**Hand-over after the visit: seventeen-note kalimba**

The customer supplies music shops and schools. They want a kalimba, a thumb piano held in both hands and plucked with the thumbnails, for beginners from about ten years old. They expect to take 20,000 a year.

**Music**
- C major from C4 to E6, with A4 at 440 Hz. The lowest note is in the middle and the scale climbs alternately left and right, starting on the left, to match their lesson book.
- The owner must be able to shift any note a semitone up or down. Ordinary playing must not shift it.
- It must be heard across a classroom without electricity. Players also want to shade the tone with the fingers that hold the instrument from below.

**Hands**
- Neighbouring notes at least 5.5 mm apart, centre to centre.
- At least 10 mm free under every tip, so that thumbs don't strike the body.
- The lowest note's tip must move 1 mm or more under a 3 N thumb, with no lasting set.
- Comfortable to hold for half an hour. A 50 N thumb press anywhere on top must do no harm.

**Size and surroundings**
- It goes into their existing carton, 210 x 150 x 65 mm inside, and weighs no more than 400 g.
- Classrooms are heated in winter: 25 to 65% relative humidity. Hands are bare and often damp, and nothing may rust.

**Money and making**
- Works cost no more than 10 euros, with assembly and first tuning inside 20 minutes.
- Our maker is a woodworking shop with light presswork. It can't harden steel, and everything is put together by hand at benches.

**Design reasoning**

## What the lesson book, the thumbs and the carton fix

The book fixes seventeen notes and their order. Seventeen tines at 5.5 mm or more need a row at least 88 mm wide between the outer centres. The carton leaves 65 mm for the body and the tines rising above it. The lasting load is the grip on the tines; the passing ones are 3 N on a tip and 50 N on the top.

## A body that is heard

| Body | At the limits | Result |
|---|---|---|
| Solid, 35 mm deep | about 0.8 litre of mahogany, some 440 g before any metal | over 400 g |
| Solid, 15 mm | light enough | no air to sound or to shade |
| Hollow box | about 0.33 kg complete | chosen |

The box is 185 long and 35 deep, tapering from 135 to 114 mm before its corners are rounded. It encloses 0.45 litre. With a 30 mm sound hole, the air resonates at an estimated 400 Hz. Two 8 mm finger holes in the back raise this to about 475 Hz when open, so a finger moved over one shades the tone.

Scallops in the long top edges, 6 mm deep and leaning 30°, take the balls of the thumbs.

## Gripping seventeen tines inside the assembly time

| Clamp | For | Against |
|---|---|---|
| A screw for each tine | each grip adjustable | 340,000 screws a year to drive |
| Plain bar drawn down over all tines | adjustable pressure | loose tines must be kept in line while it is tightened |
| Fixed bar with a window for each tine | five screws; windows set the spacing | no adjustment |

The 20 minutes and the 10 euros decide for the fixed bar. Each tine lies on a bridge rod and a backrest, 36 mm apart, and the upper edge of its window holds it about 0.9 mm lower than it would lie if straight. Its own spring makes the grip.

Windows 4.4 mm wide at a pitch of 6.05 mm leave posts of 1.65 mm, wider than the 1.5 mm sheet. Each tine fans out 0.55° more than its inner neighbour, which widens the pitch towards the tips.

## One strip for every note

The shop can't harden steel, so the tines are cropped from strip that is already tempered. One section, 4 x 1.2 mm, serves them all.

A rigidly held steel cantilever sounds at 815,000 x thickness / length² (mm, Hz). C4 gives √(815,000 x 1.2 / 261.6) = 61.1 mm. Allowing for the flexing span behind the rod and the round tip, the free lengths are 56.6 mm for C4 and 23.5 mm for E6.

Left and right partners share a blank and differ only in where they lie on the rod. That makes nine lengths, from 68.5 to 99 mm, instead of seventeen.

Thickness sets the grip. Of the 0.9 mm, about 0.5 bends the tine; bar, screws and wood take the rest. The bar presses 19.5 mm behind the rod contact and 16.1 mm ahead of the backrest contact:

- Force: 3 x 206,000 x 0.576 x 35.6 x 0.5 / (19.5² x 16.1²) ≈ 64 N, taken as 65 N.
- Stress at the bar: 65 x 19.5 x 16.1 / 35.6 / 0.96 ≈ 600 MPa, against a yield strength of at least 1,000 MPa for tempered spring strip.
- Share on the rod: 65 x 16.1 / 35.6 ≈ 29 N. The rebound of a 3 N pluck on C4 lifts with 3 + 1.27 x 3 x 56.6 / 19.5 ≈ 14 N.

At the same bend, 1.0 mm strip would leave only 17 N on the rod, and 1.4 mm would raise the bar's load to about 1.75 kN.

## Where 1.1 kN goes

Seventeen tines lift the bar with 17 x 65 = 1,105 N. The bar is a Z: a foot, a pierced web and a top lip that stiffens the web. The pull acts 11.75 mm from the foot's heel and the screws stand 5.5 mm from it, so each of the five carries 1,105 x 11.75 / 5.5 / 5 ≈ 470 N.

The 4 mm soundboard alone would give these screws too little thread. A beech anchor block beneath it takes 19.5 mm of each, about 16 of that full thread. Pull-out is estimated at 2.6 kN, still to be tested.

A block reaching under the bridge would carry its load directly, but would stop the bridge from driving the board. This one ends 10.5 mm behind it. The bridge therefore stands on free soundboard, apart from about 5.5 mm at each end that lies over the side walls.

## Pieces, and what their making asks

| Piece | Material | Process | Effect on the shape |
|---|---|---|---|
| Soundboard, back | mahogany-faced plywood: three equal plies, the outer ones lengthwise | routed from thin sheet, outer face up | scallops and edge rounds reached from one side |
| Side walls | mahogany | sawn, routed on both faces | rebates and housing open at both rims |
| End walls | mahogany | planed strip, sawn | one section, ends cut to the taper |
| Anchor block | beech | sawn, drilled in a jig | pilots right through |
| Backrest | beech | sawn, crowned | one section throughout |
| Bridge | mahogany | sawn, crowned, grooved | straight groove, end to end |
| Bridge rod | stainless 304 | cut wire, tumbled, polished | stock 3 mm |
| Pressure bar | S355 strip, nickel-plated | progressive die | holes clear of the bends |
| Tines | spring steel, nickel-plated | cropped, formed, tumbled | tip bent at an inside radius of about four thicknesses |
| Five ST3.5 x 25 screws | zinc-plated steel | bought | driven before the tines go in |

The mahogany and plywood of the box are lacquered, with their glue faces masked.

## Tines last

1. Glue the end walls and block between the side walls, upper rims down on a flat plate, so that the block finishes level with them.
2. Glue this frame to the back, then the soundboard to the frame.
3. Screw down the bar.
4. Glue the backrest against the bar's heel, and the bridge by a gauge from its web. Seat the rod.
5. Push in each tine, tail first. The tail arrives about 1.6 mm below the backrest's crown, so a thin steel shim serves as a ramp and is then drawn out.
6. Tune by tapping the tines lengthwise.

## Check against the customer's list

| Target | Verdict |
|---|---|
| C4 to E6, book order | order met; pitch rests on the cantilever formula, to be tested |
| Semitone either way | met: it takes 1.8 mm at most; the least travel is 2.8 mm forward (D4) and 5.0 mm back (E6) |
| No drift in playing | to be tested; friction of about 0.15 x 130 N ≈ 20 N holds each tine |
| Loudness, shading | to be tested |
| Spacing 5.5 mm | met: 6.05 mm at the bar, more towards the tips |
| 10 mm under tips | met: 13 mm at the lowest |
| 1 mm at 3 N, no set | met: about 2 mm on C4, at 3 x 56.6 / 0.96 ≈ 180 MPa over the rod; at the bar it adds about 0.27 x 180 ≈ 49 MPa to the clamp's 600. With the clamp at its tightest, 81 N, that makes 600 x 81 / 65 + 49 ≈ 800 MPa, below the strip's 1,000 |
| Comfort | to be tested |
| 50 N on top | to be tested; a 30 mm strip beside the hole would see about 21 MPa in solid mahogany, and sees 21 / (1 - 1/27) ≈ 22 MPa in the lengthwise plies of the plywood |
| Carton | met: 185 x 134 x 58 mm in 210 x 150 x 65 mm |
| 400 g | met: about 0.33 kg |
| 25 to 65% humidity | met with plywood: the range shifts the wood's moisture by about 6.6 points. Over the 108 mm block, which is glued across the soundboard's grain, solid mahogany would move 108 x 6.6 x 0.2% ≈ 1.4 mm; the joint allows about 1.0 mm, which is 30 to 60%. Plywood moves 108 x 6.6 x 0.02% ≈ 0.14 mm |
| No rust | to be tested; steel is plated or stainless |
| 10 euros | not costed; served by one tine strip, nine blanks, a stamped bar and five screws |
| 20 minutes | to be tested |

Two trade-offs remain. The clamp can't be adjusted: heights 0.22 mm out either way give an estimated 49 to 81 N a tine, against the 31 N that C4 needs to stay on its rod. And the short tines are stiff: 3 N moves the E6 tip only about 0.2 mm.

Open before release:

- The plywood plates must be tested for their sound, and the soundboard for its stiffness under the bridge, where the tines press with 17 x 29 ≈ 490 N for good.

design.py (build123d, millimetres) builds the pieces and their assembly, and ends with product, the parts list, where each made piece names the folder of its shop programs. Its other words: bodies: what moves as one, the first standing still; joins: how the copies of a body hold; joints: a tree, each at 0 in the pose drawn; holds_by: the pair that keeps a setting, or hand, or load; order: each copy with the way it comes from, and how far; show: about six seconds of the product at work; limbs: a latch, tab or flap that bends as part of its piece; yearly: how many are made in a year; spec: the ratings, loads, sizes and flows of such a product; turn: leaves its place by turning.

FILE: design.py
"""Kalimba: seventeen steel tines, C4 to E6, on a hollow mahogany box."""
from functools import cache
from math import acos, atan, atan2, cos, degrees, hypot, pi, radians, sin, sqrt, tan

from build123d import *


# Box. The player's end is at y = 0.
LENGTH, FRONT_W, REAR_W, HEIGHT = 185, 135, 114, 35
CORNER_R, EDGE_R = 8, 3
SCALLOP_Y, SCALLOP_R, SCALLOP_IN, SCALLOP_LEAN = 32, 85, 6, 30  # hand rests: middle, radius, depth at the top, lean from upright
HOLE_Y, HOLE_D = 68, 30
TOP_T, BACK_T = 4, 3  # soundboard and back: three equal plies, the outer ones lengthwise
SIDE_T, END_T, REBATE = 9, 8, 1.5  # the end walls sit in rebates of the side walls
FINGER_D, FINGER_X, FINGER_Y = 8, 30, 105  # two holes in the back
BLOCK_W, BLOCK_T = 22, 24  # the anchor block backs the screws and leaves the bridge on the free soundboard
HOUSING, WOOD_FIT = 4, 0.2  # its ends are glued to the floors of housings in the side walls; play at each flank
TAPER = atan((FRONT_W - REAR_W) / 2 / LENGTH)
WALL_H = HEIGHT - TOP_T - BACK_T
RIGHT_SIDE = Location((FRONT_W / 2, 0, BACK_T), (0, 0, degrees(TAPER)))
LEFT_SIDE = Location((-FRONT_W / 2, 0, BACK_T), (0, 0, -degrees(TAPER)))

# Backrest and bridge are crowned strips. Heights count from the soundboard.
RAIL_W, CROWN_R = 9, 6
REST_Y, REST_L, REST_H = 168, 108, 9
BRIDGE_Y, BRIDGE_L, BRIDGE_H = 132, 113, 10
ROD_D, GROOVE_D = 3, 3.1
ROD_Z = BRIDGE_H - (GROOVE_D - ROD_D) / 2

# Pressure bar. Foot and lip count from the middle of the web.
BAR_Y, BAR_L, BAR_H, BAR_T, BAR_BEND_R = 152.5, 105, 16, 1.5, 1.2
LIP, BAR_CORNER_R = 5, 3
FOOT = REST_Y - RAIL_W / 2 - BAR_Y  # the backrest is set against its heel
WINDOW_W, WINDOW_SILL = 4.4, 6  # one window a tine
SCREWS, SCREW_PITCH, SCREW_Y = 5, 22, BAR_Y + 5.5
SCREW_D, SCREW_L, HEAD_D, HEAD_H = 3.5, 25, 6.6, 2.9  # tapping screw ST3.5 x 25, its size
FOOT_HOLE_D, TOP_HOLE_D, PILOT_D = 4, 4.5, 2.5  # through foot, soundboard and block

# Tines: a flat tail that the clamp bends to a camber, a straight blade and a turned-down tip, measured on the middle line
TINE_W, TINE_T, TINE_PITCH, FAN = 4, 1.2, 6.05, 0.55  # pitch at the bar; each fans out so many degrees more
TINE_LENGTHS = dict(zip("ABCDEFGHI", (99, 94, 90.5, 84.5, 80.5, 77, 73.5, 70.5, 68.5)))  # the middle one, then pairs
CAMBER_L, CAMBER_R = 48, 180  # as clamped; the true curve is tightest at the bar, and is drawn as one arc
CAMBER_ANGLE = degrees(CAMBER_L / CAMBER_R)  # 0.87 of spring at the bar: 0.5 in the tine, the rest in bar, screws and wood
CLAMP_N, THUMB_N, GRIP_N = 65, 3, 50  # the bar on each tine; a thumb on a tip; a thumb on the rim of the sound hole
PLUCK_ANGLE = 2  # of the longest tine; the shorter ones give less, in step with their length
TIP_R, TIP_ANGLE, TIP_FLAT = 5.5, 30, 4
A4_HZ, SEMITONES = 440, dict(C=-9, D=-7, E=-5, F=-4, G=-2, A=0, B=2)
STEEL_HZ_MM = 815_000  # a steel cantilever sounds at this x thickness / length squared
ROOT_GIVE = (BAR_Y - BAR_T / 2 - BRIDGE_Y) / 3.5  # the span behind the rod flexes too, and acts as about so much more length
TIP_LOSS = TINE_W / 2 * (1 - pi / 4)  # a round tip is lighter, and acts as so much less
NOTES = dict(enumerate("D6 B5 G5 E5 C5 A4 F4 D4 C4 E4 G4 B4 D5 F5 A5 C6 E6".split(), -8))  # by place from the middle
PLACES = list(NOTES)


def camber_centre():
    """Centre (y, z) of the camber that lies on rod and backrest, and the rod's angle from straight below it."""
    to_rod, to_rest = (CAMBER_R + TINE_T / 2 + r for r in (ROD_D / 2, CROWN_R))
    run, rise = REST_Y - BRIDGE_Y, REST_H - CROWN_R - ROD_Z
    span = hypot(run, rise)
    way = atan2(rise, run) + acos((to_rod**2 + span**2 - to_rest**2) / (2 * to_rod * span))
    return BRIDGE_Y + to_rod * cos(way), ROD_Z + to_rod * sin(way), 90 - degrees(way)


CAMBER_Y, CAMBER_Z, ROD_ANGLE = camber_centre()
WINDOW_TOP = CAMBER_Z - sqrt((CAMBER_R - TINE_T / 2) ** 2 - (CAMBER_Y - BAR_Y + BAR_T / 2) ** 2)
SCREW_XS = [(i - (SCREWS - 1) / 2) * SCREW_PITCH for i in range(SCREWS)]
ON_BASE = (Align.CENTER, Align.CENTER, Align.MIN)


def half_width(y, inset=0):
    """From the middle of the box to a face that lies inset from its side."""
    return FRONT_W / 2 - y * tan(TAPER) - inset / cos(TAPER)


def along_side(y, inset=0):
    """How far along a side wall that face reaches y."""
    return (y + inset * sin(TAPER)) / cos(TAPER)


SHOULDERS = along_side(END_T, SIDE_T), along_side(LENGTH - END_T, SIDE_T - REBATE)
HOUSING_SIDES = along_side(SCREW_Y - BLOCK_W / 2 - WOOD_FIT, SIDE_T - HOUSING), along_side(SCREW_Y + BLOCK_W / 2 + WOOD_FIT, SIDE_T)
# What lies between the side walls: its middle, its width along y, and how far its ends are inset
FRONT_WALL = END_T / 2, END_T, SIDE_T - REBATE
REAR_WALL = LENGTH - END_T / 2, END_T, SIDE_T - REBATE
BLOCK = SCREW_Y, BLOCK_W, SIDE_T - HOUSING


@cache
def box_form():
    """The outside of the box, which plates and side walls share."""
    with BuildPart() as form:
        with BuildSketch() as plan:
            Polygon((-FRONT_W / 2, 0), (FRONT_W / 2, 0), (REAR_W / 2, LENGTH), (-REAR_W / 2, LENGTH), align=None)
            fillet(plan.vertices(), CORNER_R)
        extrude(amount=HEIGHT)
        with Locations(RIGHT_SIDE * Pos(SCALLOP_R - SCALLOP_IN, SCALLOP_Y, 0)):
            high = HEIGHT - BACK_T
            scallop = Cone(SCALLOP_R - high * tan(radians(SCALLOP_LEAN)), SCALLOP_R, high, align=ON_BASE, mode=Mode.SUBTRACT)
        mirror(scallop, Plane.YZ, mode=Mode.SUBTRACT)
        fillet([edge for edge in form.edges() if abs((edge % 0.5).Z) < 0.9], EDGE_R)
    return form.part


def make_soundboard():
    with BuildPart() as board:
        add(Pos(0, 0, TOP_T - HEIGHT) * box_form())
        split(bisect_by=Plane.XY)
        with Locations((0, HOLE_Y)):
            Hole(HOLE_D / 2)
        with Locations([(x, SCREW_Y) for x in SCREW_XS]):
            Hole(TOP_HOLE_D / 2)
    return board.part


def make_back():
    with BuildPart() as back:
        add(box_form())
        split(bisect_by=Plane.XY.offset(BACK_T), keep=Keep.BOTTOM)
        with Locations((-FINGER_X, FINGER_Y), (FINGER_X, FINGER_Y)):
            Hole(FINGER_D / 2)
    return back.part


def make_right_wall():
    with BuildPart() as wall:
        add(RIGHT_SIDE.inverse() * box_form())
        Box(2 * SIDE_T, 3 * LENGTH, WALL_H, align=ON_BASE, mode=Mode.INTERSECT)
        for shoulder, end in zip(SHOULDERS, (Align.MAX, Align.MIN)):
            with Locations((REBATE - SIDE_T, shoulder)):
                Box(SIDE_T, 2 * END_T, WALL_H, align=(Align.MAX, end, Align.MIN), mode=Mode.SUBTRACT)
        with Locations((HOUSING - SIDE_T, HOUSING_SIDES[0])):
            Box(SIDE_T, HOUSING_SIDES[1] - HOUSING_SIDES[0], WALL_H, align=(Align.MAX, Align.MIN, Align.MIN), mode=Mode.SUBTRACT)
    return wall.part


def make_left_wall():
    return mirror(make_right_wall(), Plane.YZ)


def cross_piece(y, width, inset, height):
    """A strip across the box, its ends sawn to the taper."""
    with BuildPart() as strip:
        with BuildSketch():
            Trapezoid(2 * half_width(y - width / 2, inset), width, 90 - degrees(TAPER))
        extrude(amount=height)
    return strip.part


def make_front_wall():
    return cross_piece(*FRONT_WALL, WALL_H)


def make_rear_wall():
    return cross_piece(*REAR_WALL, WALL_H)


def make_anchor_block():
    with BuildPart() as block:
        add(cross_piece(*BLOCK, BLOCK_T))
        with Locations([(x, 0) for x in SCREW_XS]):
            Hole(PILOT_D / 2)
    return block.part


def crowned_rail(length, height):
    with BuildPart() as rail:
        with BuildSketch(Plane.YZ):
            with Locations((0, height - CROWN_R)):
                Circle(CROWN_R)
            Rectangle(RAIL_W, 2 * (height - CROWN_R), align=(Align.CENTER, Align.MIN))
            Rectangle(RAIL_W, height, align=(Align.CENTER, Align.MIN), mode=Mode.INTERSECT)
        extrude(amount=length / 2, both=True)
    return rail.part


def make_backrest():
    return crowned_rail(REST_L, REST_H)


def make_bridge():
    with BuildPart() as bridge:
        add(crowned_rail(BRIDGE_L, BRIDGE_H))
        with Locations((0, 0, BRIDGE_H)):
            Cylinder(GROOVE_D / 2, BRIDGE_L, rotation=(0, 90, 0), mode=Mode.SUBTRACT)
    return bridge.part


def make_bridge_rod():
    with BuildPart() as rod:
        Cylinder(ROD_D / 2, BRIDGE_L, rotation=(0, 90, 0))
    return rod.part


def make_pressure_bar():
    low, high = BAR_T / 2, BAR_H - BAR_T / 2
    with BuildPart() as bar:
        with BuildLine(Plane.YZ) as middle:
            FilletPolyline((FOOT, low), (0, low), (0, high), (-LIP, high), radius=BAR_BEND_R + BAR_T / 2)
        with BuildSketch(Plane.XZ.offset(-FOOT)):
            Rectangle(BAR_L, BAR_T, align=(Align.CENTER, Align.MIN))
        sweep(path=middle.wire())
        upright = bar.edges().filter_by(Axis.Z).group_by(Axis.Y)
        fillet(upright[0] + upright[-1], BAR_CORNER_R)
        with BuildSketch(Plane.XZ):
            with Locations([(k * TINE_PITCH, WINDOW_SILL) for k in PLACES]):
                Rectangle(WINDOW_W, WINDOW_TOP - WINDOW_SILL, align=(Align.CENTER, Align.MIN))
        extrude(amount=BAR_T, both=True, mode=Mode.SUBTRACT)
        with Locations([(x, SCREW_Y - BAR_Y) for x in SCREW_XS]):
            Hole(FOOT_HOLE_D / 2)
    return bar.part


def blade_length(size):
    return TINE_LENGTHS[size] - TINE_W / 2 - CAMBER_L - TIP_R * radians(TIP_ANGLE) - TIP_FLAT


@cache
def make_tine(size):
    """The origin lies where camber and blade meet; the tip points to -y."""
    with BuildPart() as tine:
        with BuildLine(Plane.YZ) as middle:
            CenterArc((0, CAMBER_R), CAMBER_R, -90, CAMBER_ANGLE)
            Line((0, 0), (-blade_length(size), 0))
            knee = CenterArc((-blade_length(size), -TIP_R), TIP_R, 90, TIP_ANGLE)
            PolarLine(knee @ 1, TIP_FLAT - TINE_W / 2, 180 + TIP_ANGLE)
        with BuildSketch(Plane.XZ):
            Rectangle(TINE_W, TINE_T)
        sweep(path=middle.wire())
        for end in tine.faces().filter_by(lambda face: abs(face.area - TINE_W * TINE_T) < 0.001):
            with BuildSketch(Plane(end.center(), x_dir=end.normal_at(), z_dir=end.normal_at().cross(Vector(1, 0, 0)))):
                Circle(TINE_W / 2)
                split(bisect_by=Plane.YZ)
            extrude(amount=TINE_T / 2, both=True)
    return tine.part


def make_screw():
    """Bought: a pan-head tapping screw with a cross recess."""
    shank, head = SCREW_D / 2, HEAD_D / 2
    with BuildPart() as screw:
        with BuildSketch(Plane.XZ) as half:
            Polygon((0, -SCREW_L), (shank, SCREW_D - SCREW_L), (shank, 0), (head, 0), (head, HEAD_H), (0, HEAD_H), align=None)
            fillet(half.vertices().group_by(Axis.Y)[-1].sort_by(Axis.X)[-1], HEAD_H / 2)
        revolve(axis=Axis.Z)
        with BuildSketch(Plane.XY.offset(HEAD_H)):
            Rectangle(SCREW_D, SCREW_D / 4)
            Rectangle(SCREW_D / 4, SCREW_D)
        extrude(amount=-HEAD_H / 2, mode=Mode.SUBTRACT)
    return screw.part


def tine_size(k):
    return list(TINE_LENGTHS)[abs(k)]


def tine_name(k):
    return f"Tine {tine_size(k)}-{1 + (k > 0)}"


def free_length(k):
    """From rod to tip of the tine k places from the middle, when it is in tune."""
    letter, octave = NOTES[k]
    hertz = A4_HZ * 2 ** (int(octave) - 4 + SEMITONES[letter] / 12)
    rigid = sqrt(STEEL_HZ_MM * TINE_T / hertz)
    return rigid - ROOT_GIVE * (1 - 1.25 * ROOT_GIVE / rigid) + TIP_LOSS


def rod_on_camber(k):
    """How far behind its origin a tuned tine lies on the rod."""
    return free_length(k) - (TINE_LENGTHS[tine_size(k)] - TINE_W / 2 - CAMBER_L)


def camber_axis(k):
    """Tuning slides a tine round this axis."""
    return Pos(k * TINE_PITCH, BAR_Y, HEIGHT) * Rot(0, 0, k * FAN) * Pos(0, CAMBER_Y - BAR_Y, CAMBER_Z)


def tine_place(k):
    return camber_axis(k) * Rot(-ROD_ANGLE - degrees(rod_on_camber(k) / CAMBER_R), 0, 0) * Pos(0, 0, -CAMBER_R)


if __name__ == "__main__":
    screw = make_screw()
    assembly = Compound(children=[
        Location() * make_back(),  # Back-1
        LEFT_SIDE * make_left_wall(),  # Left wall-1
        RIGHT_SIDE * make_right_wall(),  # Right wall-1
        Location((0, FRONT_WALL[0], BACK_T)) * make_front_wall(),  # Front wall-1
        Location((0, REAR_WALL[0], BACK_T)) * make_rear_wall(),  # Rear wall-1
        Location((0, SCREW_Y, HEIGHT - TOP_T - BLOCK_T)) * make_anchor_block(),  # Anchor block-1
        Location((0, 0, HEIGHT - TOP_T)) * make_soundboard(),  # Soundboard-1
        Location((0, REST_Y, HEIGHT)) * make_backrest(),  # Backrest-1
        Location((0, BRIDGE_Y, HEIGHT)) * make_bridge(),  # Bridge-1
        Location((0, BRIDGE_Y, HEIGHT + ROD_Z)) * make_bridge_rod(),  # Bridge rod-1
        Location((0, BAR_Y, HEIGHT)) * make_pressure_bar(),  # Pressure bar-1
        *[Location((x, SCREW_Y, HEIGHT + BAR_T)) * screw for x in SCREW_XS],  # Screw
        tine_place(0) * make_tine("A"),  # Tine A-1
        *[tine_place(k) * make_tine("B") for k in (-1, 1)],  # Tine B
        *[tine_place(k) * make_tine("C") for k in (-2, 2)],  # Tine C
        *[tine_place(k) * make_tine("D") for k in (-3, 3)],  # Tine D
        *[tine_place(k) * make_tine("E") for k in (-4, 4)],  # Tine E
        *[tine_place(k) * make_tine("F") for k in (-5, 5)],  # Tine F
        *[tine_place(k) * make_tine("G") for k in (-6, 6)],  # Tine G
        *[tine_place(k) * make_tine("H") for k in (-7, 7)],  # Tine H
        *[tine_place(k) * make_tine("I") for k in (-8, 8)],  # Tine I
    ])


def across(k):
    return list(camber_axis(k).x_axis.direction)


def on_tine(k, y):
    return list((tine_place(k) * Pos(0, y, 0)).position)


def tuning_range(k):
    """Forward until the tail is about to leave the backrest, back as far as the camber reaches; sideways to the window's sides."""
    forward, back = CAMBER_L - rod_on_camber(k) - (REST_Y - BRIDGE_Y), rod_on_camber(k)
    fan = radians(abs(k) * FAN)
    play = (WINDOW_W - TINE_W / cos(fan) - BAR_T * tan(fan)) / 2
    return {"turn": [-degrees(forward / CAMBER_R), degrees(back / CAMBER_R)], "slide": [-play, play]}


def swing(k):
    return PLUCK_ANGLE * free_length(k) / free_length(0)


def pluck(k):
    """The thumb presses the tip down and slips off; the tine rings out."""
    return [{"move": {f"pluck {NOTES[k]}": share * swing(k)}, "seconds": seconds}
            for share, seconds in ((1, 0.4), (-0.8, 0.1), (0.5, 0.1), (-0.3, 0.1), (0, 0.1))]


WALLS = ["Left wall-1", "Right wall-1", "Front wall-1", "Rear wall-1"]
CROSS_PIECES = [*WALLS[2:], "Anchor block-1"]
UP, LEFT = {"from": [0, 0, 1], "travel": 40}, {"from": [-1, 0, 0], "travel": 20}

product = {
    "name": "Kalimba, 17 tines",
    "yearly": 20000,
    "pieces": {
        name: {"folder": name.lower().replace(" ", "_"), "material": material, "finish": finish}
        for material, finish, names in [
            ("plywood", "mahogany", ["Soundboard", "Back"]),  # mahogany-faced; solid plates would move too much across the block
            ("mahogany", "mahogany", ["Left wall", "Right wall", "Front wall", "Rear wall", "Bridge"]),
            ("beech", "beech", ["Backrest", "Anchor block"]),
            ("stainless steel 304", "stainless steel", ["Bridge rod"]),
            ("structural steel S355", "nickel", ["Pressure bar"]),  # the cold-forming strip S355MC
            ("spring steel", "nickel", [f"Tine {size}" for size in TINE_LENGTHS]),
        ] for name in names
    } | {"Screw": {"bought": f"TAPPING {SCREW_D}x{SCREW_L}", "finish": "zinc steel"}},
    "bodies": {"box": ["Back-1"], **{NOTES[k]: [tine_name(k)] for k in PLACES}},
    # Each tine is sprung between rod, bar and backrest; friction holds it where the tuning hammer leaves it.
    # It has no end stop, and flexes through the clamp; here it turns rigidly about the camber's centre
    "joints": [
        {"name": f"tune {NOTES[k]}", "type": "turn-slide", "on": "box", "moves": NOTES[k], "at": list(camber_axis(k).position),
         "axis": across(k), "range": tuning_range(k), "holds_by": [tine_name(k), "Pressure bar-1"]} for k in PLACES
    ],
    "joins": [
        *[[wall, plate, "glue"] for wall in WALLS for plate in ("Back-1", "Soundboard-1")],
        *[[cross, side, "glue"] for cross in CROSS_PIECES for side in WALLS[:2]],
        *[[strip, "Soundboard-1", "glue"] for strip in ("Anchor block-1", "Backrest-1", "Bridge-1")],
        ["Bridge rod-1", "Bridge-1", "glue"],
    ],
    # A plucked tine bends along its whole length; here it swings about the rod
    "limbs": [
        {"name": f"pluck {NOTES[k]}", "of": tine_name(k), "box": [[-TINE_W, -LENGTH, -10], [TINE_W, rod_on_camber(k), 10]],
         "at": on_tine(k, rod_on_camber(k)), "axis": across(k), "range": [-swing(k), swing(k)]} for k in PLACES
    ],
    "order": [
        # The frame is glued and cramped with its upper rims down on a flat plate
        {"group": "frame", "steps": [{"put": ["Right wall-1"]}, {"put": CROSS_PIECES, **LEFT}, {"put": ["Left wall-1"], **LEFT}]},
        {"put": ["Back-1"]},
        {"put": ["@frame"], **UP},
        {"put": ["Soundboard-1"], **UP},
        {"put": ["Pressure bar-1"], **UP},
        {"put": [f"Screw-{i + 1}" for i in range(SCREWS)], **UP},
        # The bar places both rails: the backrest by its heel, the bridge by a gauge against its web
        {"put": ["Backrest-1", "Bridge-1"], **UP},
        {"put": ["Bridge rod-1"], **UP},
        # Each tine is driven in tail first, up a thin steel shim that is laid over the backrest as a ramp and then drawn out.
        # Here it turns in at its clamped shape
        *[{"put": [tine_name(k)], "turn": {"at": list(camber_axis(k).position), "axis": across(k), "angle": -11}, **UP} for k in PLACES],
    ],
    "show": [
        *[{"move": {"tune C4.turn": angle}, "seconds": 0.6} for angle in (*tuning_range(0)["turn"], 0)],
        *[step for k in (0, 1, 2, -4, -5, -6) for step in pluck(k)],
    ],
    "spec": {
        "size": [LENGTH, FRONT_W, None],
        "grams": 330,
        "loads": [  # the bar's pull is spread over all its windows, and rod and backrest bear as much downward
            {"on": "Pressure bar-1", "newtons": CLAMP_N * len(PLACES), "way": [0, 0, 1], "at": [0, BAR_Y, HEIGHT + WINDOW_TOP]},
            {"on": "Soundboard-1", "newtons": GRIP_N, "way": [0, 0, -1], "at": [HOLE_D / 2, HOLE_Y, HEIGHT]},
            {"on": tine_name(0), "newtons": THUMB_N, "way": [0, 0, -1], "at": on_tine(0, -blade_length(tine_size(0)))},
        ],
    },
}
